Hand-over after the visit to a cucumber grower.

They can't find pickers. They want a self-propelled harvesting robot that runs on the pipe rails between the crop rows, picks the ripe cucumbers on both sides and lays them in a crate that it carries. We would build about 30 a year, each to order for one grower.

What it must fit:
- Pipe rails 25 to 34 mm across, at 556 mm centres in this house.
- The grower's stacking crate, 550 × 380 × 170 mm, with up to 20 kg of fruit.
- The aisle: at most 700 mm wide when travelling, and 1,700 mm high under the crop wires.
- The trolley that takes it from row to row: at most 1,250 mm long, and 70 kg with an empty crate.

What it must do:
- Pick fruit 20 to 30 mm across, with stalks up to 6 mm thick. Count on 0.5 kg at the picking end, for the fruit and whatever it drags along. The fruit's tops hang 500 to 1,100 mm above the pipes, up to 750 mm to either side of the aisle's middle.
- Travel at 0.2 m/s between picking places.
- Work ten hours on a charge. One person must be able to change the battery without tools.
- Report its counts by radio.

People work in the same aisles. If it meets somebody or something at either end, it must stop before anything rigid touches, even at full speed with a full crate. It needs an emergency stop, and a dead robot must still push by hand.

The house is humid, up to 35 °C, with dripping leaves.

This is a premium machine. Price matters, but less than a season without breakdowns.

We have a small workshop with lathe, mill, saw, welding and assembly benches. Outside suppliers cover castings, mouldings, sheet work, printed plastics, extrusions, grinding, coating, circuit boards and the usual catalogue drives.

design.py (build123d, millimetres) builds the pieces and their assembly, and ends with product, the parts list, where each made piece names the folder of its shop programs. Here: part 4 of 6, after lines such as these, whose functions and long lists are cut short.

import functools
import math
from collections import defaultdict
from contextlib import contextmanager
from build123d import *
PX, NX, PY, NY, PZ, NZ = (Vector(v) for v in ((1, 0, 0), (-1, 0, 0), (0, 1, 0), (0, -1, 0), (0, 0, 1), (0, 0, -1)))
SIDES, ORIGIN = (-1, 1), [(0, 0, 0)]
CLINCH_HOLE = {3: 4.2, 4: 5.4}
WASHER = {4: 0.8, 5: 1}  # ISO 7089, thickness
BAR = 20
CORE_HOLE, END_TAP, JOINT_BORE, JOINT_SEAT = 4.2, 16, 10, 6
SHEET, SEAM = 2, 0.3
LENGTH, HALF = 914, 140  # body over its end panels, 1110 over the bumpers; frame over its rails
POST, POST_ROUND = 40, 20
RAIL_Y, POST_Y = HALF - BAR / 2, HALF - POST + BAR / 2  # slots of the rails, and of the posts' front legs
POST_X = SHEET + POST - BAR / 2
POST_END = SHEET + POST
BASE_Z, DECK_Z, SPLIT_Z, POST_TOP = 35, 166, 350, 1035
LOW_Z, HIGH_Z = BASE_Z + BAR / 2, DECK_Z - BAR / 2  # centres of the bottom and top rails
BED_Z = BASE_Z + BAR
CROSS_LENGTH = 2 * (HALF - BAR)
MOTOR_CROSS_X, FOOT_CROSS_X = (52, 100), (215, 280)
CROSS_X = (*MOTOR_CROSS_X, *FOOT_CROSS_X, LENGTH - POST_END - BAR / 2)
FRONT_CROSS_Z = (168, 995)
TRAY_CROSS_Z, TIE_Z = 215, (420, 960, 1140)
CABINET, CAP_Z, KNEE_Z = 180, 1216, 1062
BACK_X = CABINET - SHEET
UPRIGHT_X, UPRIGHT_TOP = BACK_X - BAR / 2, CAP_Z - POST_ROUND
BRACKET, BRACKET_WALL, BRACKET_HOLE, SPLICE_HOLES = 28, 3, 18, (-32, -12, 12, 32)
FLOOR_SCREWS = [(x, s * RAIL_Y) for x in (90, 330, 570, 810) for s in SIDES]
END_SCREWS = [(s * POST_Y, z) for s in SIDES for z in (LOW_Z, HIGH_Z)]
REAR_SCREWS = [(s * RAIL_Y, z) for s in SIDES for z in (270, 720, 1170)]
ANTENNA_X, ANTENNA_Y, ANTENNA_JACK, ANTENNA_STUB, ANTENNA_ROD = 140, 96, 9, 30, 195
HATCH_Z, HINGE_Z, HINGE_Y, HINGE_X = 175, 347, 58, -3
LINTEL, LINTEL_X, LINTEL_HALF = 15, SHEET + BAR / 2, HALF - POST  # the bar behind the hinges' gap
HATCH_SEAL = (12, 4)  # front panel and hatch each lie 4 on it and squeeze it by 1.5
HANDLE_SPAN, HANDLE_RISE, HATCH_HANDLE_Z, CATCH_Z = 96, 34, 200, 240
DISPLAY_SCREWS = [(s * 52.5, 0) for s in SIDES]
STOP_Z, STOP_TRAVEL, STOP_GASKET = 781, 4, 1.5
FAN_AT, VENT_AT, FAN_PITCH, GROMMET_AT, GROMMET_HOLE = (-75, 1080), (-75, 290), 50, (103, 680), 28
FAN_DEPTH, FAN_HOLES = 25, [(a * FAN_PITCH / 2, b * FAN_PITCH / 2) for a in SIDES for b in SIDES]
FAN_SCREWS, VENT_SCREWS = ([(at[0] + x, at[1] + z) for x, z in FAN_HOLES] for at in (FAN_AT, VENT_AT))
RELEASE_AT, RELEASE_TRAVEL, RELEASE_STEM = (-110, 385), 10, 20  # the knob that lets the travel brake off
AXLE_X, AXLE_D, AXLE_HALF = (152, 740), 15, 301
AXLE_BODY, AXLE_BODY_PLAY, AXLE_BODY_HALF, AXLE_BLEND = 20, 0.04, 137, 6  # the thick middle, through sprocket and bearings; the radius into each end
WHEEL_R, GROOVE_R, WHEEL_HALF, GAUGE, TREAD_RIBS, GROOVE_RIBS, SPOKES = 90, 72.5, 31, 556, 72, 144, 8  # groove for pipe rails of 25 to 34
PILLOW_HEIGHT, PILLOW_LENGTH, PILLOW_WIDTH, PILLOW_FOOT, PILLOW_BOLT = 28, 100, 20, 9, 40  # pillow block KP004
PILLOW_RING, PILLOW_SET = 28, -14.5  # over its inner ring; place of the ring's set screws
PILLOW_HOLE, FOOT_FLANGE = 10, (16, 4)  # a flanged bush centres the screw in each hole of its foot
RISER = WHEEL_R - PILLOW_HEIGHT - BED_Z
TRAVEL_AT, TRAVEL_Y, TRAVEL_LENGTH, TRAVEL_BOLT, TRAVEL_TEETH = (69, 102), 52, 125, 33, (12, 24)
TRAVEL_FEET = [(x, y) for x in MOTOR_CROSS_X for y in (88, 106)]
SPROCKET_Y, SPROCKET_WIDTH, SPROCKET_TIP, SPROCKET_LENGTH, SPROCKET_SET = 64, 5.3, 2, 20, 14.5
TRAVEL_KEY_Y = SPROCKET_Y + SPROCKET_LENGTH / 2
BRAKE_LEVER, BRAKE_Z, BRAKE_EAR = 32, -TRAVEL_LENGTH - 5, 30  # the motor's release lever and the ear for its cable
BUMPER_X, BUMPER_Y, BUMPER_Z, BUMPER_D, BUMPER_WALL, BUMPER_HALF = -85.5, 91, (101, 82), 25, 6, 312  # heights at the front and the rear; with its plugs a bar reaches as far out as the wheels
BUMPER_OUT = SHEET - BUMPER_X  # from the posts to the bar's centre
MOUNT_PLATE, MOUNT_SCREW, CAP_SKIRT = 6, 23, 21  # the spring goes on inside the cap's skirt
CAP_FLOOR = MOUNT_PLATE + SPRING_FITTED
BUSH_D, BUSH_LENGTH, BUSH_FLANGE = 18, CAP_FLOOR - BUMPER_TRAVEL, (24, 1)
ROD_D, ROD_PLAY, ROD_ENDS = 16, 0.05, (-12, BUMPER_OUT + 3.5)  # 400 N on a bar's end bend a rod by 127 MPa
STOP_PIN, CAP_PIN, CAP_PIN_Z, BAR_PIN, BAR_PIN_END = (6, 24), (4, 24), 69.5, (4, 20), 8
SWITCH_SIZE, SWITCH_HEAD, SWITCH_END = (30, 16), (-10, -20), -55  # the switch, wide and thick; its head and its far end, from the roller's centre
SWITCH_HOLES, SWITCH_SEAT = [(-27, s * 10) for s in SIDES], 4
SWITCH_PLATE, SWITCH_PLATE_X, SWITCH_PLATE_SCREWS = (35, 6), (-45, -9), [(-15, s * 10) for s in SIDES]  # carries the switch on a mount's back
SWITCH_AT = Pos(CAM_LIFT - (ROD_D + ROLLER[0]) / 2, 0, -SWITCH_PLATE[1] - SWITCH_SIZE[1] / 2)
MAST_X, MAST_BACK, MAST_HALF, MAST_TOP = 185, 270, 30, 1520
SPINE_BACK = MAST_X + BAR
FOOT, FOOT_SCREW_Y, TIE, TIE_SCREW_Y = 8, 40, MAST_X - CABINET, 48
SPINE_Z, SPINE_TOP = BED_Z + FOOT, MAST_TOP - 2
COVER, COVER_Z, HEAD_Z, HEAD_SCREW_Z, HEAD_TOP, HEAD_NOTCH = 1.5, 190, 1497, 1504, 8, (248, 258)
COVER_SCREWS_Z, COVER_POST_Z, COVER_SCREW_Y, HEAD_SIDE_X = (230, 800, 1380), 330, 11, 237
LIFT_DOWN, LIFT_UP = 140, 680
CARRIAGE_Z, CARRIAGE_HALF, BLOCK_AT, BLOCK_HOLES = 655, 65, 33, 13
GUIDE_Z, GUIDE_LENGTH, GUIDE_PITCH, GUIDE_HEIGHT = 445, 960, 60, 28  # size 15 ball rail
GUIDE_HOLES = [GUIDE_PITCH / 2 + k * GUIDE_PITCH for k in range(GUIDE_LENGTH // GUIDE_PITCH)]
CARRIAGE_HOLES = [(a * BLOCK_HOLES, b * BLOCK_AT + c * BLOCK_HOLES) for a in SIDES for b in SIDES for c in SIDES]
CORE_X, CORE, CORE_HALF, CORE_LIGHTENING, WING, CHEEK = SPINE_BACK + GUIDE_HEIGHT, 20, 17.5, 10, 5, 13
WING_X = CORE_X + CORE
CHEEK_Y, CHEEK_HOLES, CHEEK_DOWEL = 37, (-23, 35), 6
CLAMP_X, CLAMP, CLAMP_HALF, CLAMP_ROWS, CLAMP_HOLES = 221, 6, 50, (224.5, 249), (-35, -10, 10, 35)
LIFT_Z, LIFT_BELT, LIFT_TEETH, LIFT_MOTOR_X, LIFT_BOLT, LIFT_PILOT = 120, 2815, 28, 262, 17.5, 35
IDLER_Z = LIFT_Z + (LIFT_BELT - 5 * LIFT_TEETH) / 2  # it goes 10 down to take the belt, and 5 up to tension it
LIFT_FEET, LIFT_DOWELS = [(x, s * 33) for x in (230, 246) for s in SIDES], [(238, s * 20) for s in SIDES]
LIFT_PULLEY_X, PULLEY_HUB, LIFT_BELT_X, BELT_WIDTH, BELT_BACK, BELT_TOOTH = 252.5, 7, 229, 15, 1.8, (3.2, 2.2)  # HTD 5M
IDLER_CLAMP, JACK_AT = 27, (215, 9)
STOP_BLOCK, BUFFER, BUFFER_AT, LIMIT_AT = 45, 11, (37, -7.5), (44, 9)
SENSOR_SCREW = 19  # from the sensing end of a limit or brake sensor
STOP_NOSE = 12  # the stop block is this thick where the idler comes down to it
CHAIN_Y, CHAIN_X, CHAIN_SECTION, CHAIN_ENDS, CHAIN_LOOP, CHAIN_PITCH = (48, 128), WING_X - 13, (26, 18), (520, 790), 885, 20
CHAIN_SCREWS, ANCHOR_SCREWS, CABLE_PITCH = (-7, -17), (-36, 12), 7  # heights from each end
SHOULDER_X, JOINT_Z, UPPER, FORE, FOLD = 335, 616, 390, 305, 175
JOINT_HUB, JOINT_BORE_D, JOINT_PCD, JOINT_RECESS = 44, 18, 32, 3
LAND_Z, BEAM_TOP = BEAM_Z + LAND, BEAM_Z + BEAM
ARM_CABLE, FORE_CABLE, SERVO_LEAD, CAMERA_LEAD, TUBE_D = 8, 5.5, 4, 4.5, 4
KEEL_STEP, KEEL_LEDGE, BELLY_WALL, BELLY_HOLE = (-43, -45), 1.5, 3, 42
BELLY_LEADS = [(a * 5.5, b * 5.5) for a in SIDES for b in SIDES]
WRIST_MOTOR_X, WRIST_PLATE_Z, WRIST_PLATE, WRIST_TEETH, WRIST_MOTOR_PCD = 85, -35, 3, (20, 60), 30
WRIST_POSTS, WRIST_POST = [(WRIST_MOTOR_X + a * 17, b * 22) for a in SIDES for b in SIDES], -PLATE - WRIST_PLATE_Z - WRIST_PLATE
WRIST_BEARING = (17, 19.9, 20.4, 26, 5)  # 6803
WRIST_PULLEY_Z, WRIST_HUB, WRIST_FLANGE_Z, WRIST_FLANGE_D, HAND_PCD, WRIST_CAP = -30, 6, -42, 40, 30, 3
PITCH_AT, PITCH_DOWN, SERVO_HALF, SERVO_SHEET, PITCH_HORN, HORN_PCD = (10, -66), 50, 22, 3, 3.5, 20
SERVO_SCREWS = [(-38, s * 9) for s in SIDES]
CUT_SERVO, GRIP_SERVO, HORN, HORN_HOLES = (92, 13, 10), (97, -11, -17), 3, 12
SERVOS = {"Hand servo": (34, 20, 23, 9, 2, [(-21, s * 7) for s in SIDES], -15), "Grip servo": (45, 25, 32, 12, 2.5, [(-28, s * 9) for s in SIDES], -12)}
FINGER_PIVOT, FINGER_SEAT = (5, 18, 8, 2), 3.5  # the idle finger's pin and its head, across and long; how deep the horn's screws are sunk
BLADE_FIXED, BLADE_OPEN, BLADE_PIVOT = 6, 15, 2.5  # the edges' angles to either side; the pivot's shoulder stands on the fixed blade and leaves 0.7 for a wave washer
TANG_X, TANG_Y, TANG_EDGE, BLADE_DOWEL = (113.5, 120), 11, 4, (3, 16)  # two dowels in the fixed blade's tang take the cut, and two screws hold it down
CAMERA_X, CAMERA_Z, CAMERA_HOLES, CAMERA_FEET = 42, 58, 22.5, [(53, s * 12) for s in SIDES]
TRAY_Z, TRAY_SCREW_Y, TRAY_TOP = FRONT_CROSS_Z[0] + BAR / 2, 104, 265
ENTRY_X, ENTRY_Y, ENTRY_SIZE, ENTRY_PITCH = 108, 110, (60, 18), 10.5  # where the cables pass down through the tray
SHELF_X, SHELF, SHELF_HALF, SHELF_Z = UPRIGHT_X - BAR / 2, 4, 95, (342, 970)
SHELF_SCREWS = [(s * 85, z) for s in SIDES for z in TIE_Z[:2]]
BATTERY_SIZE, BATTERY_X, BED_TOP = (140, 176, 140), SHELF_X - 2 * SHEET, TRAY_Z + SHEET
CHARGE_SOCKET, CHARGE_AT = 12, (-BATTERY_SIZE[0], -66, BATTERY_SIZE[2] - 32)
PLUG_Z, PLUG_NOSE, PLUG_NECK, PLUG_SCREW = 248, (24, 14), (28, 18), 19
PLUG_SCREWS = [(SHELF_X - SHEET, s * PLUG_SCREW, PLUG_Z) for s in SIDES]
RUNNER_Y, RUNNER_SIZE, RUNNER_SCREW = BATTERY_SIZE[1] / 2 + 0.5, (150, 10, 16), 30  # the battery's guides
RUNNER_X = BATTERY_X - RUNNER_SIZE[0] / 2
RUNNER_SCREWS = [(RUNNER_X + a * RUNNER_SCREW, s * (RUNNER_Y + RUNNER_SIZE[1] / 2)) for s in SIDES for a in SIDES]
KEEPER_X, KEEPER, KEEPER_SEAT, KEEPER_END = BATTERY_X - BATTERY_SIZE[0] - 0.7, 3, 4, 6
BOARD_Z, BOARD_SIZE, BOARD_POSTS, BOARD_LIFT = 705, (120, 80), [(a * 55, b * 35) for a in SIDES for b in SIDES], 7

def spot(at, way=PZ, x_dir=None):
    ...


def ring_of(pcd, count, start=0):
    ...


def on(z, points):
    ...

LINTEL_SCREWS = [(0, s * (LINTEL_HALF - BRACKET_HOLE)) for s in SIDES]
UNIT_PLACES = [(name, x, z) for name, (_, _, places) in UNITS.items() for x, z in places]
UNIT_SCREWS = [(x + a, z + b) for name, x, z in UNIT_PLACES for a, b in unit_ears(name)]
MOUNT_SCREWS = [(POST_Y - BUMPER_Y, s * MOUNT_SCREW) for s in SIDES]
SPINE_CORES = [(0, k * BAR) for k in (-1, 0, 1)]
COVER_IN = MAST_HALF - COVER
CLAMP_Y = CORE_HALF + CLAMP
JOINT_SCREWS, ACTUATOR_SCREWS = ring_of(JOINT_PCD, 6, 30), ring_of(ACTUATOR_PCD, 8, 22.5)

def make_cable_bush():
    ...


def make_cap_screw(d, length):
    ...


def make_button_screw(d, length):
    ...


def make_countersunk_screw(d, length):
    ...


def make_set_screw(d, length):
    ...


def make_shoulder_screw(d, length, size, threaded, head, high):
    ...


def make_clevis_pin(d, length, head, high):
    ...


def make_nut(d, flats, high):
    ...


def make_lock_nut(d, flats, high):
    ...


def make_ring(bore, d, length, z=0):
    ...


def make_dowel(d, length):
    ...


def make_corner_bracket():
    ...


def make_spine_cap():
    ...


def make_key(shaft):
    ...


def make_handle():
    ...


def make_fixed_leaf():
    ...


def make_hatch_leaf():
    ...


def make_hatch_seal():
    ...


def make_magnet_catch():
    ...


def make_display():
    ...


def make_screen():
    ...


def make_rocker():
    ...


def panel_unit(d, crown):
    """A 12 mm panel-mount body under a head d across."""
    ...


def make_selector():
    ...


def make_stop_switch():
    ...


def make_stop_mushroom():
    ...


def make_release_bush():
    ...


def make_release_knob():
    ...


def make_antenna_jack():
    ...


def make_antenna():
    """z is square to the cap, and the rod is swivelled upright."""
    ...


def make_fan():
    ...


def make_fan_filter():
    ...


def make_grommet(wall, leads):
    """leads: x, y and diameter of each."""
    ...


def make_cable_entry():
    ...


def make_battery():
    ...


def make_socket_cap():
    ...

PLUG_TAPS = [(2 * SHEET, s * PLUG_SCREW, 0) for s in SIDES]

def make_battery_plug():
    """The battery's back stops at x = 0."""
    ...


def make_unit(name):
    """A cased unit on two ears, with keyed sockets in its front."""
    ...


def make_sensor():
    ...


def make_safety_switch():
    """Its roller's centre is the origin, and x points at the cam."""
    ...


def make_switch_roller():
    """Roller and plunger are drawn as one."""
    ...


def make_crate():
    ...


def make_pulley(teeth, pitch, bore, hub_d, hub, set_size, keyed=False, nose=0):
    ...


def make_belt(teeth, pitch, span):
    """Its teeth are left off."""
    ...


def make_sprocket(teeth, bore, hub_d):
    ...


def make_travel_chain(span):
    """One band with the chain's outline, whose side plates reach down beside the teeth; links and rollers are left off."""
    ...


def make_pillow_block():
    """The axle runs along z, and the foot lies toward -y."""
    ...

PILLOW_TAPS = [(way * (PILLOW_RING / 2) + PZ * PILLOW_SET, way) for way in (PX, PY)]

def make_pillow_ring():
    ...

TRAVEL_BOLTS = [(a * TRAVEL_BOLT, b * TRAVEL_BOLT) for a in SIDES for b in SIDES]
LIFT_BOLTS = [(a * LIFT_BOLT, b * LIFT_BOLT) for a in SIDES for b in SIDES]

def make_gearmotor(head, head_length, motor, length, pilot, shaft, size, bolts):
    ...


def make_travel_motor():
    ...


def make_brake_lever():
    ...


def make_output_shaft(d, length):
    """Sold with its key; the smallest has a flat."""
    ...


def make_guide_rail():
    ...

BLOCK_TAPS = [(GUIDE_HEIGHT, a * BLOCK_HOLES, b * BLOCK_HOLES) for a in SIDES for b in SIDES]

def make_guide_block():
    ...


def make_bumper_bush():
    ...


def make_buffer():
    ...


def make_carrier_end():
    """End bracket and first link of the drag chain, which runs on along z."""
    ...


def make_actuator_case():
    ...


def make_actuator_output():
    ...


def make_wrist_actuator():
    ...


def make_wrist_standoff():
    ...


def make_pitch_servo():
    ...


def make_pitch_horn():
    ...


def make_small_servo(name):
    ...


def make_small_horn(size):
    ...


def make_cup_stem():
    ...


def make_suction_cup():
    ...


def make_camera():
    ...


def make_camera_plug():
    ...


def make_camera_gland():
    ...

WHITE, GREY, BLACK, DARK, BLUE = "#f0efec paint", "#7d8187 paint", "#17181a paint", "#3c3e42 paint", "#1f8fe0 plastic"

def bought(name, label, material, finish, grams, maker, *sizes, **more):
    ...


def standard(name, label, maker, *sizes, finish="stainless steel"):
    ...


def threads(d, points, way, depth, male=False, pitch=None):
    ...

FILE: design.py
standard("Lock nut M3", "ISO10511 M3", make_lock_nut, 3, 5.5, 3.1)
standard("Lock nut M5", "ISO7040 M5", make_lock_nut, 5, 8, 4.7)
standard("Washer M4", "ISO7089 M4", make_ring, 4.3, 9, WASHER[4])
standard("Washer M5", "ISO7089 M5", make_ring, 5.3, 10, WASHER[5])
standard("Wave washer", "DIN137 M4", make_ring, 4.3, 9, 0.5)
standard("Standoff", f"STANDOFF M3x{BOARD_LIFT + SHELF + 1}", make_ring, 3, CLINCH_HOLE[3], BOARD_LIFT + SHELF + 1)
standard("Dowel", "ISO2338 3x8", make_dowel, 3, 8)
for size, length in (BLADE_DOWEL, (4, 12), BAR_PIN, (4, 24), STOP_PIN):
    standard(f"Dowel {size}x{length}", f"ISO2338 {size}x{length}", make_dowel, size, length)
standard("Rocker switch", "SWITCH rocker", make_rocker, finish="black plastic")
standard("Wrist bearing inner", "BEARING 6803", make_ring, *WRIST_BEARING[:2], WRIST_BEARING[4], finish="steel")
standard("Wrist bearing outer", "BEARING 6803", make_ring, *WRIST_BEARING[2:], finish="steel")
PILLOW = "self-aligning pillow block KP004, bore 20, sealed, stainless insert with set screws"
bought("Pillow block", PILLOW, "zinc", DARK, 150, make_pillow_block)
bought("Pillow ring", PILLOW, "stainless steel 420", "steel", 50, make_pillow_ring, threads=[t for at, way in PILLOW_TAPS for t in threads(4, [at], -way, (PILLOW_RING - AXLE_BODY) / 2)])
bought("Wrist standoff", f"hexagon spacer M3 x {WRIST_POST}, male and female", "stainless steel 304", "stainless steel", None, make_wrist_standoff,
       threads=threads(3, ORIGIN, PZ, 6, True) + threads(3, [(0, 0, -WRIST_POST)], PZ, 8))
bought("Cable bush", "slit flanged nylon cable bush for an 18 hole, 80 long", "PA6", "white plastic", None, make_cable_bush)
bought("Corner bracket", "cast corner bracket 2028 for 20 series profile", "aluminium", "aluminium", 13, make_corner_bracket)
bought("Spine cap", "end cap for 20 x 60 profile", "PA6", "#9a9da0 plastic", 3, make_spine_cap)
bought("Key", "parallel key DIN 6885 A 5 x 5 x 20", "steel", "steel", 4, make_key, AXLE_D)
bought("Sprocket key", "parallel key DIN 6885 A 6 x 6 x 20", "steel", "steel", 5, make_key, AXLE_BODY)
bought("Handle", "bridge handle, holes 96", "aluminium", "#b4b4b6 paint", 35, make_handle)
bought("Fixed leaf", "torque hinge 30 x 30, 0.5 N m, black", "zinc", BLACK, 7, make_fixed_leaf)
bought("Hatch leaf", "torque hinge 30 x 30, 0.5 N m, black", "zinc", BLACK, 6, make_hatch_leaf)
bought("Hatch seal", "self-adhesive closed-cell EPDM sponge strip {} x {}, cut to length".format(*HATCH_SEAL), "foam", "grey rubber", 2, make_hatch_seal)
bought("Magnet catch", "magnetic catch 30 N", "ABS", "black plastic", 15, make_magnet_catch)
bought("Display", "touch display 3.5 inch, 24 V 3 W, RS-485", "ABS", "black plastic", 200, make_display, threads=threads(3, on(0, DISPLAY_SCREWS), PZ, 4.8))
bought("Screen", "touch display 3.5 inch, 24 V 3 W, RS-485", "glass", "#8d9496 plastic", 12, make_screen)
KEY_THREAD = threads(12, ORIGIN, NZ, 14, True, 1)
bought("Selector switch", "selector switch 12 mm, 24 V 1 A", "PA6", "#2a2b2d plastic", 12, make_selector, threads=KEY_THREAD)
bought("Push button", "push button 12 mm, 24 V 1 A", "PA6", "#3a3b3d plastic", 10, panel_unit, 17, 5, threads=KEY_THREAD)
bought("Blue lamp", "LED pilot lamp 12 mm, blue, 24 V 0.3 W", "PC", "#3a6fe0 plastic", 8, panel_unit, 17, 4, threads=KEY_THREAD)
bought("Amber lamp", "LED pilot lamp 12 mm, amber, 24 V 0.3 W", "PC", "#e08a3a plastic", 8, panel_unit, 17, 4, threads=KEY_THREAD)
bought("Ring nut M12", "ring nut M12 x 1", "brass", "chrome", 2, make_ring, 12, 16, 3, threads=threads(12, ORIGIN, PZ, 3, pitch=1))
bought("Stop switch", "emergency stop switch 22 mm, 2 NC, 24 V 3 A", "PA6", "chrome", 45, make_stop_switch, threads=threads(22, ORIGIN, NZ, 16, True, 1))
bought("Stop mushroom", "emergency stop switch 22 mm, 2 NC, 24 V 3 A", "PA6", "#c8202c plastic", 12, make_stop_mushroom)
bought("Stop gasket", "panel gasket for a 22 mm switch", "rubber EPDM", "black rubber", 1, make_ring, 22.3, 33, STOP_GASKET)
bought("Ring nut M22", "ring nut M22 x 1", "PA6", "black plastic", 3, make_ring, 22, 29, 6, threads=threads(22, ORIGIN, PZ, 6, pitch=1))
bought("Antenna jack", "SMA bulkhead jack with lead", "brass", "brass", 5, make_antenna_jack,
       threads=threads(6.35, ORIGIN, NZ, 10, True, 0.706) + threads(6.35, [(0, 0, 2.5)], PZ, ANTENNA_JACK - 2.5, True, 0.706))

bought("Antenna", "swivel rod antenna, SMA", "ABS", "black plastic", 26, make_antenna, threads=threads(6.35, [(0, 0, 4.5)], PZ, ANTENNA_JACK - 4.5, pitch=0.706))
bought("Antenna nut", "SMA nut 1/4-36", "brass", "brass", None, make_nut, 6.35, 8, 2, threads=threads(6.35, ORIGIN, PZ, 2, pitch=0.706))
bought("Fan", "fan 60 x 25, 24 V 1.5 W", "PBT-GF30", "black plastic", 60, make_fan)
bought("Fan filter", "fan filter guard 60", "ABS", "black plastic", 10, make_fan_filter)
bought("Fan guard", "fan finger guard 60", "ABS", "black plastic", 8, make_fan_filter)
bought("Grommet", "split grommet for three cables, for a 28 hole", "rubber EPDM", "black rubber", 5, make_grommet, SHEET, [(0, k * CABLE_PITCH, d) for k, d in zip((-1, 0, 1), (TUBE_D, ARM_CABLE, CAMERA_LEAD))])
bought("Belly grommet", "split grommet for four cables, for a 28 hole", "rubber EPDM", "black rubber", 5, make_grommet, BELLY_WALL, [(*at, d) for at, d in zip(BELLY_LEADS, (CAMERA_LEAD, SERVO_LEAD, TUBE_D, SERVO_LEAD))])
bought("Cable entry", "split oval grommet for five cables, for a 60 x 18 hole", "rubber EPDM", "black rubber", 9, make_cable_entry)
RELEASE = "twist-lock pull knob with Bowden cable, M12 bush"
bought("Release bush", RELEASE, "brass", "chrome", 20, make_release_bush, threads=KEY_THREAD)
bought("Release knob", RELEASE, "PA6", "black plastic", 12, make_release_knob)
bought("Battery", "slide-in lithium battery pack 24 V 23.7 Ah with protection circuit, thermistor and charge socket", "ABS", "#25272b plastic", 4800, make_battery)
bought("Socket cap", "push-in rubber cap for a 12 charge socket", "rubber EPDM", "black rubber", 2, make_socket_cap)
bought("Battery plug", "keyed blind-mate battery plug, 2 pole, 50 A", "PA6", "#e0b020 plastic", 25, make_battery_plug, threads=threads(3, PLUG_TAPS, PX, 4))
for name, label, finish, grams in (("Vision computer", "fanless vision computer 12 V 15 W", DARK, 950), ("Router", "LTE and WLAN router 12 V 4 W", GREY, 240),
                                   ("Converter", "DC-DC converter 24 V to 12 V 6 A", "aluminium", 260), ("Lift driver", "servo driver 24 V 7 A, 14 A peak, safe torque off, brake output, RS-485", DARK, 300),
                                   ("Travel driver", "brushless driver 24 V 4 A, 10 A peak, safe torque off, brake output, RS-485", DARK, 240),
                                   ("Safety relay", "safety controller 24 V 2 W, eight two-channel inputs with test pulses, instant and delayed outputs, contactor monitoring", "#e6c619 plastic", 200),
                                   ("Contactor", "two-pole contactor 24 V 40 A with mirror contact, coil 2 W", "black plastic", 180), ("Precharge resistor", "wirewound resistor 10 ohm 25 W in a finned case", "aluminium", 15),
                                   ("Precharge relay", "relay with forcibly guided contacts, 1 NO and 1 NC, 24 V 6 A, coil 0.5 W", GREY, 45),
                                   ("Fuse holder", "covered blade fuse block with minus bus, 30 A and 5 A fuses", "black plastic", 50), ("Branch fuses", "covered blade fuse block with minus bus, 15, 10, 10, 4 and 4 A fuses", "black plastic", 90),
                                   ("Arm terminals", "plug-in terminal block, 8 poles, 20 A", GREY, 45), ("Junction block", "sealed junction block with four keyed sockets, 8 poles, 12 A", GREY, 20),
                                   ("Vacuum pump", "diaphragm vacuum pump 24 V 8 W, -60 kPa, on rubber feet", "aluminium", 380), ("Vacuum filter", "vacuum filter with water trap and tee, for 4 mm tube", "white plastic", 25),
                                   ("Release valve", "solenoid valve 3/2, 24 V 1 W", GREY, 50), ("Pressure sensor", "vacuum sensor 24 V, 1 to 5 V out", "black plastic", 15)):
    bought(name, label, "ABS", finish, grams, make_unit, name)
bought("Limit sensor", "inductive sensor 8 x 8, 24 V, NC, 4 mm on any metal", "PBT-GF30", "black plastic", 8, make_sensor)
bought("Brake sensor", "inductive sensor 8 x 8, 24 V, NO, side face, 2.5 mm on any metal", "PBT-GF30", "black plastic", 8, make_sensor)
SAFETY_SWITCH = "safety limit switch 30 x 16 with sprung cross roller plunger, 2 NC, positive opening at 2 mm (IEC 60947-5-1 annex K), 24 V 1 A, IP67"
bought("Bumper sensor", SAFETY_SWITCH, "PBT-GF30", "black plastic", 50, make_safety_switch)
bought("Bumper sensor roller", SAFETY_SWITCH, "stainless steel 420", "steel", 9, make_switch_roller)
bought("Crate", "stacking crate 550 x 380 x 170, food grade", "PP", "#2b3138 plastic", 1750, make_crate)
bought("Bumper bush", f"flanged polymer plain bearing {ROD_D} x {BUSH_D} x {BUSH_LENGTH}, dry running", "acetal (POM)", "#55585c plastic", None, make_bumper_bush)
bought("Blade pivot", f"shoulder screw 4 x {BLADE_PIVOT}, M3 x 7", "stainless steel 304", "stainless steel", None, make_shoulder_screw, 4, BLADE_PIVOT, 3, 7, 7, 2.2, threads=threads(3, [(0, 0, -BLADE_PIVOT)], NZ, 7, True))
bought("Finger pivot", "clevis pin with head ISO 2341 A {} x {}".format(*FINGER_PIVOT), "stainless steel 304", "stainless steel", None, make_clevis_pin, *FINGER_PIVOT)
# name: teeth, pitch, bore, hub across, hub long, set screw, keyway, nose
PULLEYS = {"Lift pulley": (LIFT_TEETH, 5, 10, 26, PULLEY_HUB, 4, True),
           "Wrist pinion": (WRIST_TEETH[0], 3, 6, 16, WRIST_HUB, 3), "Wrist pulley": (WRIST_TEETH[1], 3, WRIST_BEARING[0], 29, WRIST_HUB, 3, False, 5)}
for name, (teeth, pitch, bore, hub_d, hub, size, *_) in PULLEYS.items():
    bought(name, f"timing pulley {teeth} teeth, pitch {pitch}, bore {bore}", "aluminium", "aluminium", None, make_pulley, *PULLEYS[name], threads=threads(size, [(0, hub_d / 2, hub / 2)], NY, (hub_d - bore) / 2))
bought("Lift idler", "toothed idler 28 teeth, pitch 5, on two ball bearings", "aluminium", "aluminium", 65, make_pulley, LIFT_TEETH, 5, 10.1, 0, 0, 0)
bought("Idler sleeve", "toothed idler 28 teeth, pitch 5, on two ball bearings", "steel", "steel", 9, make_ring, 6.1, 10, 22)
TRAVEL_SPAN = Vector(AXLE_X[0] - TRAVEL_AT[0], 0, WHEEL_R - TRAVEL_AT[1])
SPROCKETS = {"Travel pinion": (TRAVEL_TEETH[0], 12, 25), "Axle sprocket": (TRAVEL_TEETH[1], AXLE_BODY, 40)}  # name: teeth, bore, hub across
for name, (teeth, bore, hub_d) in SPROCKETS.items():
    bought(name, f"sprocket 06B, {teeth} teeth, hardened, bore {bore} with keyway", "steel", "steel", None, make_sprocket, *SPROCKETS[name], threads=threads(4, [(0, hub_d / 2, SPROCKET_SET)], NY, (hub_d - bore) / 2))
bought("Travel chain", "roller chain 06B-1, nickel plated, 36 links with connecting link, breaks at 8.9 kN", "steel", "steel", 140, make_travel_chain, TRAVEL_SPAN.length)
# The lift belt is cut from the roll and ends in its clamp; it is drawn as a closed loop
bought("Lift belt", f"timing belt HTD 5M-15, polyurethane with steel cords, {LIFT_BELT} long", "TPU", "white plastic", 170, make_belt, (LIFT_TEETH, LIFT_TEETH), 5, IDLER_Z - LIFT_Z)
bought("Wrist belt", "timing belt 561-3GT-6", "rubber CR", "black rubber", 9, make_belt, WRIST_TEETH, 3, FORE - WRIST_MOTOR_X)
TRAVEL_MOTOR = "brushless geared motor 24 V 60 W, 50:1, 8 N m, with encoder and power-off brake with hand release"
bought("Travel motor", TRAVEL_MOTOR, "aluminium", DARK, 2300, make_travel_motor, threads=threads(5, on(0, TRAVEL_BOLTS), NZ, 12))
bought("Travel motor shaft", TRAVEL_MOTOR, "steel", "steel", 40, make_output_shaft, 12, SPROCKET_Y + SPROCKET_LENGTH - TRAVEL_Y)
bought("Brake lever", TRAVEL_MOTOR, "steel", "zinc steel", 18, make_brake_lever)
LIFT_MOTOR = "servo motor 24 V 100 W with 15:1 planetary gearhead, 4.1 N m, absolute encoder and power-off brake"
bought("Lift motor", LIFT_MOTOR, "aluminium", DARK, 1250, make_gearmotor, 44, 55, 40, 170, LIFT_PILOT, 10, 4, LIFT_BOLTS, threads=threads(4, on(0, LIFT_BOLTS), NZ, 12))
bought("Lift motor shaft", LIFT_MOTOR, "steel", "steel", 30, make_output_shaft, 10, 34)
bought("Guide rail", "linear guide rail size 15, 960 long", "steel", "steel", 1390, make_guide_rail)
bought("Guide block", "linear ball guide block size 15", "steel", "steel", 180, make_guide_block, threads=threads(4, BLOCK_TAPS, NX, 7))
bought("Buffer", "polyurethane buffer 12 x 11, 90 Shore A, with M4 stud", "TPU", "black rubber", 3, make_buffer, threads=threads(4, ORIGIN, NZ, 8, True))
bought("Cable carrier end", "end bracket of a drag chain 20 x 13 inside, R40", "PA6-GF30", "black plastic", None, make_carrier_end)
ACTUATOR = "sealed hollow-shaft servo actuator 24 V 40 W, strain wave size 14, 50:1, 7 N m, with crossed roller output bearing, absolute encoder and driver"
bought("Joint actuator", ACTUATOR, "aluminium", DARK, 620, make_actuator_case, threads=threads(3, on(LAND_Z, ACTUATOR_SCREWS), PZ, 8))
bought("Joint output", ACTUATOR, "steel", "steel", 180, make_actuator_output, threads=threads(4, on(-JOINT_RECESS, JOINT_SCREWS), PZ, 9))
WRIST_MOTOR = "servo actuator 24 V 15 W, planetary 12:1, 0.6 N m, with battery-free multi-turn absolute encoder and driver"
bought("Wrist actuator", WRIST_MOTOR, "aluminium", DARK, 205, make_wrist_actuator, threads=threads(3, on(0, ring_of(WRIST_MOTOR_PCD, 4)), NZ, 7))
bought("Wrist actuator shaft", WRIST_MOTOR, "steel", "steel", 8, make_output_shaft, 6, 19)
PITCH_SERVO = "bus servo 24 V, 270:1, 9 N m stall, with absolute encoder"
bought("Pitch servo", PITCH_SERVO, "aluminium", DARK, 150, make_pitch_servo, threads=[t for s in SIDES for t in threads(2.5, [(x, s * SERVO_HALF, z) for x, z in SERVO_SCREWS], PY * -s, 5)])
bought("Pitch horn", PITCH_SERVO, "aluminium", "aluminium", 15, make_pitch_horn,
       threads=[t for s in SIDES for t in threads(2.5, [(x, s * (SERVO_HALF + PITCH_HORN), z) for x, z in ring_of(HORN_PCD, 4, 45)], PY * -s, PITCH_HORN - 0.2)])
for name, horn, label, grams in (("Hand servo", "Hand horn", "bus servo 12 V, 288:1, 1 N m stall, with absolute encoder", 21), ("Grip servo", "Grip horn", "bus servo 12 V, 345:1, 1 N m, 2.9 N m stall, with absolute encoder", 53)):
    _, _, tall, _, size, taps, _ = SERVOS[name]
    bought(name, label, "PA6-GF30", "black plastic", grams, make_small_servo, name, threads=threads(size, on(0, taps), NZ, 5) + threads(size, on(-tall, taps), PZ, 5))
    bought(horn, label, "aluminium", "aluminium", 2, make_small_horn, size, threads=threads(size, on(HORN, ring_of(HORN_HOLES, 4)), NZ, HORN - 0.2))
bought("Cup stem", "suction cup fitting M5 with hose barb", "brass", "chrome", 5, make_cup_stem, threads=threads(5, ORIGIN, NZ, 8, True))
bought("Suction cup", "bellows suction cup 20", "silicone", BLUE, 3, make_suction_cup)
bought("Camera", "stereo depth camera with USB-C socket, 5 V 3 W", "aluminium", DARK, 72, make_camera, threads=threads(3, [(s * CAMERA_HOLES, 0, 0) for s in SIDES], PZ, 5))
bought("Camera plug", "USB-C plug of a torsion-rated USB 3 lead", "PVC", "black plastic", 4, make_camera_plug)
bought("Camera gland", "split push-in cable boot for a 16 hole", "rubber EPDM", "black rubber", 3, make_camera_gland)

SCREWS = {"Button": ("ISO7380", make_button_screw), "Cap": ("ISO4762", make_cap_screw), "Countersunk": ("ISO10642", make_countersunk_screw), "Set": ("ISO4026", make_set_screw)}


# ---------------------------------------------------------------- assembly, in the order of the work
PLACES, BODIES, JOINS, SLOTTED = defaultdict(list), defaultdict(list, frame=[]), [], []
STEPS, LINKS = [[]], [("frame", Location())]
UPPER_AT = Pos(SHOULDER_X, 0, JOINT_Z)
FORE_AT = UPPER_AT * Pos(UPPER, 0, 0) * Rot(0, 0, -FOLD)
WRIST_AT = FORE_AT * Pos(FORE + PITCH_AT[0], 0, PITCH_AT[1])
HAND_AT = WRIST_AT * Rot(0, PITCH_DOWN, 0)
FRONT_AT, BACK_AT, SHELF_AT = spot((SHEET, 0, 0), NX, NY), spot((BACK_X, 0, 0), PX, PY), spot((SHELF_X, 0, 0), NX, NY)
TRAVEL_MOTOR_AT = spot((TRAVEL_AT[0], TRAVEL_Y, TRAVEL_AT[1]), PY, NX)
BRAKE_SENSOR_AT = Pos(MOTOR_CROSS_X[0] + SENSOR_SCREW, TRAVEL_Y + BRAKE_Z, BED_Z)  # 1 under the tip of the brake's lever


def point(frame, *at):
    return (frame * Pos(*at)).position


def direction(frame, way):
    return point(frame, way) - frame.position


def numbers(vector):
    return [round(v, 4) + 0.0 for v in vector]


@contextmanager
def within(frame=Location(), body=None, absolute=False):
    """What is placed inside lies in this frame and moves with this body."""
    outer_body, outer = LINKS[-1]
    LINKS.append((body or outer_body, frame if absolute else outer * frame))
    yield
    LINKS.pop()


@contextmanager
def group(name, way, travel, **more):
    """Built on the bench, then put in as one."""
    STEPS.append([])
    yield
    steps = STEPS.pop()
    STEPS[-1].append({"group": name, "steps": steps})
    step(["@" + name], way, travel, **more)


def place(name, at=Location(), body=None):
    link, frame = LINKS[-1]
    PLACES[name].append(frame * at)
    BODIES[body or link].append(f"{name}-{len(PLACES[name])}")
    return BODIES[body or link][-1]


def step(copies, way=None, travel=0, **more):
    first = not any("put" in entry for entry in STEPS[-1])
    STEPS[-1].append({"put": copies, **({} if way is None or first else {"from": numbers(direction(LINKS[-1][1], way)), "travel": travel}), **more})
    return copies


def put(name, at=Location(), way=None, travel=0, into=None, how="press", **more):
    copies = step([place(name, one) for one in (at if isinstance(at, list) else [at])], way, travel, **more)
    JOINS.extend([copy, into, how] for copy in copies if into)
    return copies if isinstance(at, list) else copies[0]


def screws(kind, size, length, points, way, travel=0):
    """points: where the heads bear; way: out of the work. On axles, drives and the arm they go in with thread locker."""
    label, maker = SCREWS[kind]
    name = standard(f"{kind} screw M{size}x{length}", f"{label} M{size}x{length}", maker, size, length)
    return put(name, [spot(p, way) for p in points], way, travel or length + 3)


def profile(name, at, way, travel):
    """A slotted profile goes in with its slot nuts, which are slid in from the end beforehand."""
    nuts, box = [], shape(name).bounding_box()
    with group(f"{name} {len(PLACES[name]) + 1} with nuts", way, travel):
        copy = put(name, at)
        step(nuts, direction(at, PZ), round(box.size.Z) + 10)
    SLOTTED.append((LINKS[-1][1] * at, box, nuts))
    return copy


def slot_screws(kind, size, length, grip, points, way, travel=0):
    """Screws through a piece of thickness grip, each with a nut in the slot behind it."""
    out = direction(LINKS[-1][1], way)
    for p in points:
        face = point(LINKS[-1][1], Vector(p) - way * grip)
        for at, box, nuts in SLOTTED:
            local = point(at.inverse(), face - out)
            if abs(direction(at, PZ).dot(out)) < 0.5 and all(low < v < high for low, v, high in zip(box.min, local, box.max)):
                with within(spot(face, out, direction(at, PZ)), "frame", absolute=True):
                    nuts.append(place(f"Slot nut M{size}"))
                break
    return screws(kind, size, length, points, way, travel)


def inserts(size, points, way, into):
    """Knurled, and pressed in hot."""
    put(f"Insert M{size}", [spot(p, way) for p in points], way, 10, into)


def clinch_nuts(size, points, into):
    put(f"Clinch nut M{size}", [spot(p, NZ) for p in on(0, points)], NZ, 5, into)


def panel(name, at, points, travel=30):
    with within(at):
        copy = put(name, way=PZ, travel=travel)
        slot_screws("Button", 4, 6, SHEET, on(SHEET, points), PZ)
    return copy


def cross_members(places, way, travel):
    for x, z in places:
        profile("Cross member", spot((x, -CROSS_LENGTH / 2, z), PY, PX), way, travel)
    for s in SIDES:
        screws("Button", 5, 25, [(x, s * (HALF - JOINT_SEAT), z) for x, z in places], PY * s)


RAIL_ENDS = ((POST_END, PX), (LENGTH - POST_END, NX))


def corner_brackets(side, z, up):
    """On both ends of a rail."""
    for x, way in RAIL_ENDS:
        put("Corner bracket", spot((x, side * RAIL_Y, z), up, way), up, 20)
    slot_screws("Button", 5, 8, BRACKET_WALL, [Vector(x, side * RAIL_Y, z) + way * BRACKET_HOLE + up * BRACKET_WALL for x, way in RAIL_ENDS], up, 30)


def post_screws(side, z, up):
    for x, way in RAIL_ENDS:
        slot_screws("Button", 5, 8, BRACKET_WALL, [Vector(x, side * RAIL_Y, z) + up * BRACKET_HOLE + way * BRACKET_WALL], way, 30)


def posts(name, z, rear, way):
    for s in SIDES:
        turn = (135 + 45 * s) if rear else (-45 - 45 * s)
        profile(name, Pos(LENGTH - SHEET if rear else SHEET, s * HALF, z) * Rot(0, 0, turn), way, 60)


def pulley(name, at, travel, sunk=0):
    """sunk: how far inside the bore the set screw ends, on a flat or in a dimple."""
    _, _, bore, hub_d, hub, size, *_ = PULLEYS[name]
    length = int((hub_d - bore) / 2 + sunk)
    with within(at):
        put(name, way=PZ, travel=travel)
        screws("Set", size, length, [(0, bore / 2 - sunk + length, hub / 2)], PY)


def sprocket(name, at, travel):
    _, bore, hub_d = SPROCKETS[name]
    length = (hub_d - bore) // 2
    with within(at):
        put(name, way=PZ, travel=travel)
        screws("Set", 4, length, [(0, bore / 2 + length, SPROCKET_SET)], PY)


def washers(size, points, way):
    """Gives the points where the screws' heads then bear."""
    put(f"Washer M{size}", [spot(p, way) for p in points], way, 10)
    return [Vector(p) + way * WASHER[size] for p in points]


def sensor(name, at):
    with within(at):
        put(name, way=PZ, travel=12)
        screws("Button", 3, 8, [(-SENSOR_SCREW, 0, 3)], PZ)


def axle_at(x):
    return spot((x, 0, WHEEL_R), PY, PZ)


def build_base():
    put("Floor plate", Pos(0, 0, BASE_Z - SHEET))
    for s in SIDES:
        profile("Bottom rail", spot((POST_END, s * RAIL_Y, LOW_Z), PX, PY * s), PZ, 30)
    cross_members([(x, LOW_Z) for x in CROSS_X], PZ, 30)
    slot_screws("Button", 4, 6, SHEET, on(BASE_Z - SHEET, FLOOR_SCREWS), NZ)
    posts("Lower post", BASE_Z, False, NX)
    posts("Rear post", BASE_Z, True, PX)
    for s in SIDES:
        corner_brackets(s, BED_Z, PZ)
        post_screws(s, BED_Z, PZ)
    for x, body in zip(AXLE_X, ("front axle", "rear axle")):
        put("Bearing riser", [Pos(x, s * RAIL_Y, BED_Z) for s in SIDES], PZ, 20)
        with group(body + " with bearings", PZ, 320):
            with within(axle_at(x), body):
                axle = put("Axle")
                if body == "front axle":
                    put("Sprocket key", Pos(0, 0, TRAVEL_KEY_Y), PX, 10, axle)
                    sprocket("Axle sprocket", Pos(0, 0, SPROCKET_Y), AXLE_HALF)
            for s in SIDES:
                with within(spot((x, s * RAIL_Y, WHEEL_R), PY * s, PX * -s), body):
                    step([place("Pillow block", body="frame"), place("Pillow ring")], PZ, AXLE_HALF - RAIL_Y + 20)
                    for at, way in PILLOW_TAPS:
                        screws("Set", 4, 4, [way * (AXLE_BODY / 2 + 4) + PZ * at.Z], way)
        feet, grip = [(x + a * PILLOW_BOLT, s * RAIL_Y) for a in SIDES for s in SIDES], RISER + PILLOW_FOOT + FOOT_FLANGE[1]
        put("Foot bush", [Pos(p) for p in on(BED_Z + RISER + PILLOW_FOOT, feet)], PZ, 12)
        slot_screws("Cap", 5, 25, grip, on(BED_Z + grip, feet), PZ)
    with within(BRAKE_SENSOR_AT):  # sees the lever only while the brake is free to close
        put("Brake sensor", way=PZ, travel=12)
        slot_screws("Button", 3, 8, 3, [(-SENSOR_SCREW, 0, 3)], PZ)
    with group("travel drive", PZ, 320):
        put("Travel bracket")
        with within(TRAVEL_MOTOR_AT):
            step([place("Travel motor"), place("Travel motor shaft", body="travel motor"), place("Brake lever", body="brake lever")], NZ, 40)
            screws("Button", 5, 12, on(3, TRAVEL_BOLTS), PZ)
            with within(body="travel motor"):
                sprocket("Travel pinion", Pos(0, 0, SPROCKET_Y - TRAVEL_Y), 40)
    put("Travel chain", spot((TRAVEL_AT[0], SPROCKET_Y + SPROCKET_WIDTH / 2, TRAVEL_AT[1]), PY, TRAVEL_SPAN), in_place="wound")
    slot_screws("Button", 5, 8, 3, on(BED_Z + 3, TRAVEL_FEET), PZ)


def build_cabinet_frame():
    for s in SIDES:
        with group(f"top rail and upright {s + 2}", PY * s, 40):
            profile("Top rail", spot((POST_END, s * RAIL_Y, HIGH_Z), PX, NZ), None, 0)
            profile("Upright", spot((UPRIGHT_X, s * RAIL_Y, DECK_Z), PZ, PY * s), PZ, 20)
            screws("Button", 5, 25, [(UPRIGHT_X, s * RAIL_Y, DECK_Z - BAR + JOINT_SEAT)], NZ)
            corner_brackets(s, DECK_Z - BAR, NZ)
        post_screws(s, DECK_Z - BAR, NZ)
    cross_members([(POST_X, FRONT_CROSS_Z[0])], PZ, 200)
    cross_members([(UPRIGHT_X, z) for z in (TRAY_CROSS_Z, *TIE_Z)], PX, 30)
    with group("battery tray with guides", PZ, 180):
        put("Cable entry", [Pos(ENTRY_X, s * ENTRY_Y, TRAY_Z) for s in SIDES], PZ, 10, put("Battery tray"), "snap")
        for s in SIDES:
            with within(Pos(RUNNER_X, s * RUNNER_Y, BED_TOP) * Rot(0, 0, 90 - 90 * s)):
                with group(f"battery guide {s + 2}", PZ, 20):
                    inserts(3, [(end * RUNNER_SCREW, RUNNER_SIZE[1] / 2, 0) for end in SIDES], NZ, put("Battery guide"))
        screws("Button", 3, 6, on(TRAY_Z, RUNNER_SCREWS), NZ)
    slot_screws("Button", 4, 6, SHEET, [(POST_X, s * TRAY_SCREW_Y, TRAY_Z + SHEET) for s in SIDES], PZ)
    slot_screws("Button", 4, 6, SHEET, [(SHELF_X - SHEET, s * TRAY_SCREW_Y, TRAY_CROSS_Z) for s in SIDES], NX)
    put("Battery plug", Pos(BATTERY_X, 0, PLUG_Z), PX, 30)
    screws("Countersunk", 3, 6, PLUG_SCREWS, NX)
    posts("Upper post", SPLIT_Z, False, PZ)
    put("Splice", [spot((POST_END, s * RAIL_Y, SPLIT_Z), PX, PZ) for s in SIDES], PX, 20)
    slot_screws("Button", 5, 8, 3, [(POST_END + 3, s * RAIL_Y, SPLIT_Z + z) for s in SIDES for z in SPLICE_HOLES], PX)
    cross_members([(POST_X, FRONT_CROSS_Z[1])], PZ, 60)
    with within(spot((SHEET + BAR / 2, HALF - POST, CATCH_Z), NY, PX)):
        put("Magnet catch", way=PZ, travel=20)
        slot_screws("Button", 4, 6, SHEET, [(0, s * 17, SHEET) for s in SIDES], PZ)
    with within(BACK_AT):
        with group("rear panel with fan and brake release", PZ, 60):
            rear = put("Rear panel")
            put("Fan", Pos(*FAN_AT), NZ, 20)
            put("Fan filter", [Pos(*at, SHEET) for at in (FAN_AT, VENT_AT)], PZ, 20)
            screws("Cap", 4, 40, on(SHEET + 4, FAN_SCREWS), PZ)
            put("Fan guard", Pos(*FAN_AT, -FAN_DEPTH - 4), NZ, 20)
            screws("Button", 4, 12, on(SHEET + 4, VENT_SCREWS), PZ)
            put("Nut M4", [spot(p, NZ) for p in on(-FAN_DEPTH - 4, FAN_SCREWS) + on(0, VENT_SCREWS)], NZ, 10)
            step([place("Release bush", Pos(*RELEASE_AT, SHEET)), place("Release knob", Pos(*RELEASE_AT, SHEET), "release knob")], PZ, 35)
            put("Ring nut M12", spot((*RELEASE_AT, 0), NZ), NZ, 35)
            put("Grommet", Pos(*GROMMET_AT), PZ, 10, rear, "snap")
        slot_screws("Button", 4, 6, SHEET, on(SHEET, REAR_SCREWS), PZ)

def build_mast():
    with group("mast", None, 0, path=[[0, 0, 12], [70, 0, 0], [0, 0, 200]]):
        spine = profile("Mast spine", Pos(MAST_X + BAR / 2, 0, SPINE_Z), None, 0)
        foot = put("Mast foot", Pos(0, 0, BED_Z), NZ, 20)
        screws("Cap", 5, 20, [(MAST_X + BAR / 2, y, BED_Z) for _, y in SPINE_CORES], NZ)
        put("Mast tie", [spot((CABINET, 0, z), PX, PY) for z in TIE_Z], NX, 20)
        slot_screws("Countersunk", 5, 10, TIE, [(CABINET, s * BAR, z) for s in SIDES for z in TIE_Z], NX)
        put("Guide rail", Pos(SPINE_BACK, 0, GUIDE_Z), PX, 40)
        slot_screws("Cap", 4, 14, 9.7, [(SPINE_BACK + 9.7, 0, GUIDE_Z + z) for z in GUIDE_HOLES], PX)
        with within(body="carriage"):
            for s in SIDES:
                put("Guide block", Pos(SPINE_BACK, 0, CARRIAGE_Z - s * BLOCK_AT), NZ, CARRIAGE_Z - GUIDE_Z + 2 * BLOCK_AT + 5)
        for z, turn in ((CARRIAGE_Z - CARRIAGE_HALF - LIFT_DOWN - BUFFER, 0), (CARRIAGE_Z + CARRIAGE_HALF + LIFT_UP + BUFFER, 180)):
            with within(Pos(SPINE_BACK, 0, z) * Rot(turn, 0, 0)):
                with group(f"stop block at {z}", PX, 60):
                    put("Stop block")
                    put("Buffer", Pos(*BUFFER_AT), PZ, 12)
                    sensor("Limit sensor", Pos(*LIMIT_AT))  # trips 1 mm before the buffer touches
                slot_screws("Cap", 5, 50, STOP_BLOCK, [(STOP_BLOCK, 0, -STOP_NOSE / 2)], PX)
        put("Dowel 4x12", [Pos(p) for p in on(SPINE_Z - 6, LIFT_DOWELS)], PZ, 15, foot)
        with group("lift drive", PZ, 20):
            put("Lift motor plate", Pos(LIFT_MOTOR_X, 0, SPINE_Z) * Rot(0, 0, 180))
            with within(spot((LIFT_MOTOR_X, 0, LIFT_Z), NX, NY)):
                step([place("Lift motor"), place("Lift motor shaft", body="lift pulley")], NZ, 40)
                screws("Cap", 4, 16, on(FOOT, LIFT_BOLTS), PZ)
                with within(body="lift pulley"):
                    pulley("Lift pulley", Pos(0, 0, LIFT_MOTOR_X - LIFT_PULLEY_X), 40)
        screws("Cap", 5, 16, on(SPINE_Z + FOOT, LIFT_FEET), PZ)
        with within(Pos(SPINE_BACK, 0, IDLER_Z)):
            put("Idler block", way=PX, travel=50)
            slot_screws("Countersunk", 5, 25, BAR, [(BAR, 0, IDLER_CLAMP)], PX)
            step([place("Idler sleeve", spot((BAR, 0, 0), PX)), place("Lift idler", spot((LIFT_BELT_X - 1.5 - SPINE_BACK, 0, 0), PX), "lift idler")], PX, 30)
            screws("Cap", 6, 35, [(BAR + 22, 0, 0)], PX)
        for name, z in (("Cover post", COVER_POST_Z), ("Mast head", HEAD_SCREW_Z)):
            with group(name + " with inserts", PX, 70):
                seat = put(name)
                inserts(3, [(MAST_BACK - COVER, s * COVER_SCREW_Y, z) for s in SIDES], PX, seat)
                for s in SIDES if name == "Mast head" else ():
                    inserts(3, [(HEAD_SIDE_X, s * COVER_IN, z)], PY * s, seat)
            slot_screws("Cap", 5, 25, 20, [(SPINE_BACK + 20, 0, z)], PX)
        screws("Cap", 4, 35, [(*JACK_AT, MAST_TOP - 5)], PZ)  # the jack screw, which pulls against the belt
        put("Spine cap", Pos(MAST_X + BAR / 2, 0, SPINE_TOP), PZ, 12, spine)
        for name, s in (("Near mast side", -1), ("Far mast side", 1)):
            put(name, way=PY * s, travel=30)
            slot_screws("Button", 4, 6, COVER, [(SPINE_BACK + COVER, s * BAR, z) for z in COVER_SCREWS_Z], PX)
            screws("Button", 3, 6, [(HEAD_SIDE_X, s * MAST_HALF, HEAD_SCREW_Z)], PY * s)
        with within(Pos(0, 0, CARRIAGE_Z), "carriage"):
            with group("carriage core with belt clamp", PX, 40):
                put("Carriage core", spot((CORE_X, 0, 0), PX, PY))
                put("Belt clamp", spot((0, CORE_HALF, 0), PY, PX), PY, 10)
                put("Clamp cover", spot((0, CLAMP_Y, 0), PY, PX), PY, 10)
                for x, length in zip(CLAMP_ROWS, (8, 16)):
                    screws("Button", 3, length, [(x, CLAMP_Y + SHEET, z) for z in CLAMP_HOLES], PY)
        put("Lift belt", spot((LIFT_BELT_X, 0, LIFT_Z), PX, PZ), in_place="wound")  # clamped on the bench, it goes over its pulleys with the idler let down
        with within(Pos(0, 0, CARRIAGE_Z), "carriage"):
            with group("carriage wing with cheeks", PX, 20):
                wing = put("Carriage wing", spot((WING_X, 0, 0), PX, PY))
                for s in SIDES:
                    dowel = put("Dowel 4x24", spot((WING_X, s * CHEEK_Y, CHEEK_DOWEL), PX), PX, 10, wing)
                    put("Carriage cheek", spot((WING_X + WING, s * CHEEK_Y, 0), PX, PY), PX, 25, dowel)
            screws("Cap", 4, 30, [(WING_X + WING, y, z) for y, z in CARRIAGE_HOLES], PX)
        put("Mast back", way=PX, travel=30)
        screws("Button", 3, 6, [(MAST_BACK, s * COVER_SCREW_Y, z) for s in SIDES for z in (COVER_POST_Z, HEAD_SCREW_Z)], PX)
    slot_screws("Cap", 5, 14, FOOT + WASHER[5], washers(5, [(x, s * FOOT_SCREW_Y, SPINE_Z) for x in FOOT_CROSS_X for s in SIDES], PZ), PZ)
    slot_screws("Cap", 5, 12, TIE + SHEET, [(MAST_X, s * TIE_SCREW_Y, z) for s in SIDES for z in TIE_Z], PX)
    anchor_x = CHAIN_X - CHAIN_SECTION[0] / 2
    with group("chain anchor with inserts", PX, 30):
        inserts(3, [(anchor_x, CHAIN_Y[1], CHAIN_ENDS[1] + z) for z in CHAIN_SCREWS], PX, put("Chain anchor", Pos(CABINET, RAIL_Y, CHAIN_ENDS[1])))
    slot_screws("Button", 4, 10, 4 + SHEET, [(CABINET + 4, RAIL_Y, CHAIN_ENDS[1] + z) for z in ANCHOR_SCREWS], PX)
    put("Cable carrier end", Pos(CHAIN_X, CHAIN_Y[1], CHAIN_ENDS[1]) * Rot(0, 0, 180), PX, 30)
    screws("Countersunk", 3, 8, [(anchor_x + 3, CHAIN_Y[1], CHAIN_ENDS[1] + z) for z in CHAIN_SCREWS], PX)
    with within(body="carriage"):
        put("Cable carrier end", Pos(CHAIN_X, CHAIN_Y[0], CHAIN_ENDS[0]), PY, 30)
        screws("Countersunk", 3, 8, [(WING_X - 3, CHAIN_Y[0], CHAIN_ENDS[0] + z) for z in CHAIN_SCREWS], NX)


def build_electrics():
    with within(SHELF_AT):
        with group("electronics", PZ, 180):
            plate = put("Electronics plate")
            put("Standoff", [Pos(x, BOARD_Z + z) for x, z in BOARD_POSTS], NZ, 15, plate)
            put("IO board", Pos(0, BOARD_Z, BOARD_LIFT + SHELF + 1), PZ, 20)
            screws("Button", 3, 6, [(x, BOARD_Z + z, BOARD_LIFT + SHELF + 2.6) for x, z in BOARD_POSTS], PZ)
            step([place(name, Pos(x, z, SHELF)) for name, x, z in UNIT_PLACES], PZ, 30)
            screws("Button", 4, 6, on(SHELF + SHEET, UNIT_SCREWS), PZ)
        slot_screws("Button", 4, 8, SHELF, on(SHELF, SHELF_SCREWS), PZ)
    with within(Pos(LINTEL_X, 0, HINGE_Z)):
        with group("hatch lintel with seal", NX, 30):
            put("Hatch seal", spot((-LINTEL / 2, 0, 0), NX, PY), NX, 10, put("Hatch lintel"), "glue")
            put("Corner bracket", [spot((0, s * LINTEL_HALF, BAR / 2), PZ, PY * -s) for s in SIDES], PZ, 10)
            screws("Button", 5, 12, on(BAR / 2 + BRACKET_WALL, LINTEL_SCREWS), PZ, 35)
        for s in SIDES:
            slot_screws("Button", 5, 8, BRACKET_WALL, [(0, s * (LINTEL_HALF - BRACKET_WALL), BAR / 2 + BRACKET_HOLE)], PY * -s, 30)
    with within(Pos(BATTERY_X, 0, BED_TOP)):
        put("Socket cap", spot(CHARGE_AT, NX), NX, 20, put("Battery", Location(), NX, 170, "Battery tray-1", "rests"))
    keeper = put("Battery keeper", spot((KEEPER_X - KEEPER, 0, BED_TOP + KEEPER_SEAT), PX, PY), path=[[0, 0, RUNNER_SIZE[2] - KEEPER_SEAT + 1], [-40, 0, 0]])
    JOINS.extend([keeper, f"Battery guide-{k}", "rests"] for k in (1, 2))


BUMPERS = {"front": (SHEET, BUMPER_Z[0], NX), "rear": (LENGTH - SHEET, BUMPER_Z[1], PX)}  # face of the posts, height, the way out
PLUNGERS = {-1: "near plunger", 1: "far plunger"}
PLUNGER_SLIDES = [f"{end} bumper{side}" for end in BUMPERS for side in ("", " far")]
ROLLER_SLIDES = [f"{end} {name} switch" for end in BUMPERS for name in PLUNGERS.values()]


def mount_at(end, side):
    x, z, out = BUMPERS[end]
    return spot((x, side * BUMPER_Y, z), out, PY * side)


def cross_pin(size, middle, way, into):
    put("Dowel {}x{}".format(*size), spot(Vector(middle) - way * size[1] / 2, way), way, size[1] + 5, into)


def build_plunger(body, slotted):
    """Gives its spring."""
    with within(body=body):
        rod = put("Slotted rod" if slotted else "Bumper rod")
        cross_pin(CAP_PIN, (0, 0, CAP_PIN_Z), PX, rod)
        put("Bumper cap", Pos(0, 0, CAP_FLOOR), NZ, 95)
        spring = put("Bumper spring", Pos(0, 0, MOUNT_PLATE), NZ, 85)
    with group(body + " mount", NZ, 50):
        put("Bumper bush", way=PZ, travel=BUSH_LENGTH + 5, into=put("Bumper mount"))
        put("Switch plate", way=NZ, travel=10)
        screws("Countersunk", 3, 12, on(-SWITCH_PLATE[1], SWITCH_PLATE_SCREWS), NZ)  # these and the switch's screws go in with thread locker
        with within(SWITCH_AT):
            step([place("Bumper sensor"), place("Bumper sensor roller", body=body + " roller")], NZ, 20)
            screws("Cap", 4, 16, on(SWITCH_SEAT - SWITCH_SIZE[1] / 2, SWITCH_HOLES), NZ)
    with within(body=body):
        cross_pin(STOP_PIN, (0, 0, -STOP_PIN[0] / 2), NY, rod)
    return spring


def build_bumpers():
    panels = {"front": ("Nose panel", FRONT_AT), "rear": ("Tail panel", spot((LENGTH - SHEET, 0, 0), PX, PY))}
    for end, (x, z, out) in BUMPERS.items():
        for s, name in PLUNGERS.items():
            body, mount = f"{end} {name}", mount_at(end, s)
            with within(mount):
                with group(body, PZ, 30):
                    spring = build_plunger(body, s > 0)
                slot_screws("Button", 5, 10, MOUNT_PLATE, on(MOUNT_PLATE, MOUNT_SCREWS), PZ)
            SPRINGS.append({"copy": spring, "from": ["frame", numbers(point(mount, 0, 0, MOUNT_PLATE))], "to": [body, numbers(point(mount, 0, 0, CAP_FLOOR))]})
        panel(*panels[end], END_SCREWS, 100)  # over both plungers; it shuts their switches in
        with within(spot(Vector(x, 0, z) + out * BUMPER_OUT, out.cross(PZ), -out), end + " bumper"):
            with group(end + " bar with plugs", NX, 30):
                bar = put("Bumper bar")
                for s in SIDES:
                    put("Bumper plug", spot((0, 0, s * BUMPER_HALF), PZ * s), PZ * s, 15, bar, "glue")
            for s in SIDES:
                cross_pin(BAR_PIN, (0, BAR_PIN[1] / 2 - BAR_PIN_END, s * BUMPER_Y), PY, bar)


SPRINGS = []


def handle(at, in_slots):
    with within(at):
        put("Handle", way=PZ, travel=20)
        feet = [(s * HANDLE_SPAN / 2, 0, 4) for s in SIDES]
        slot_screws("Cap", 4, 10, 4 + SHEET, feet, PZ) if in_slots else screws("Cap", 4, 10, feet, PZ)
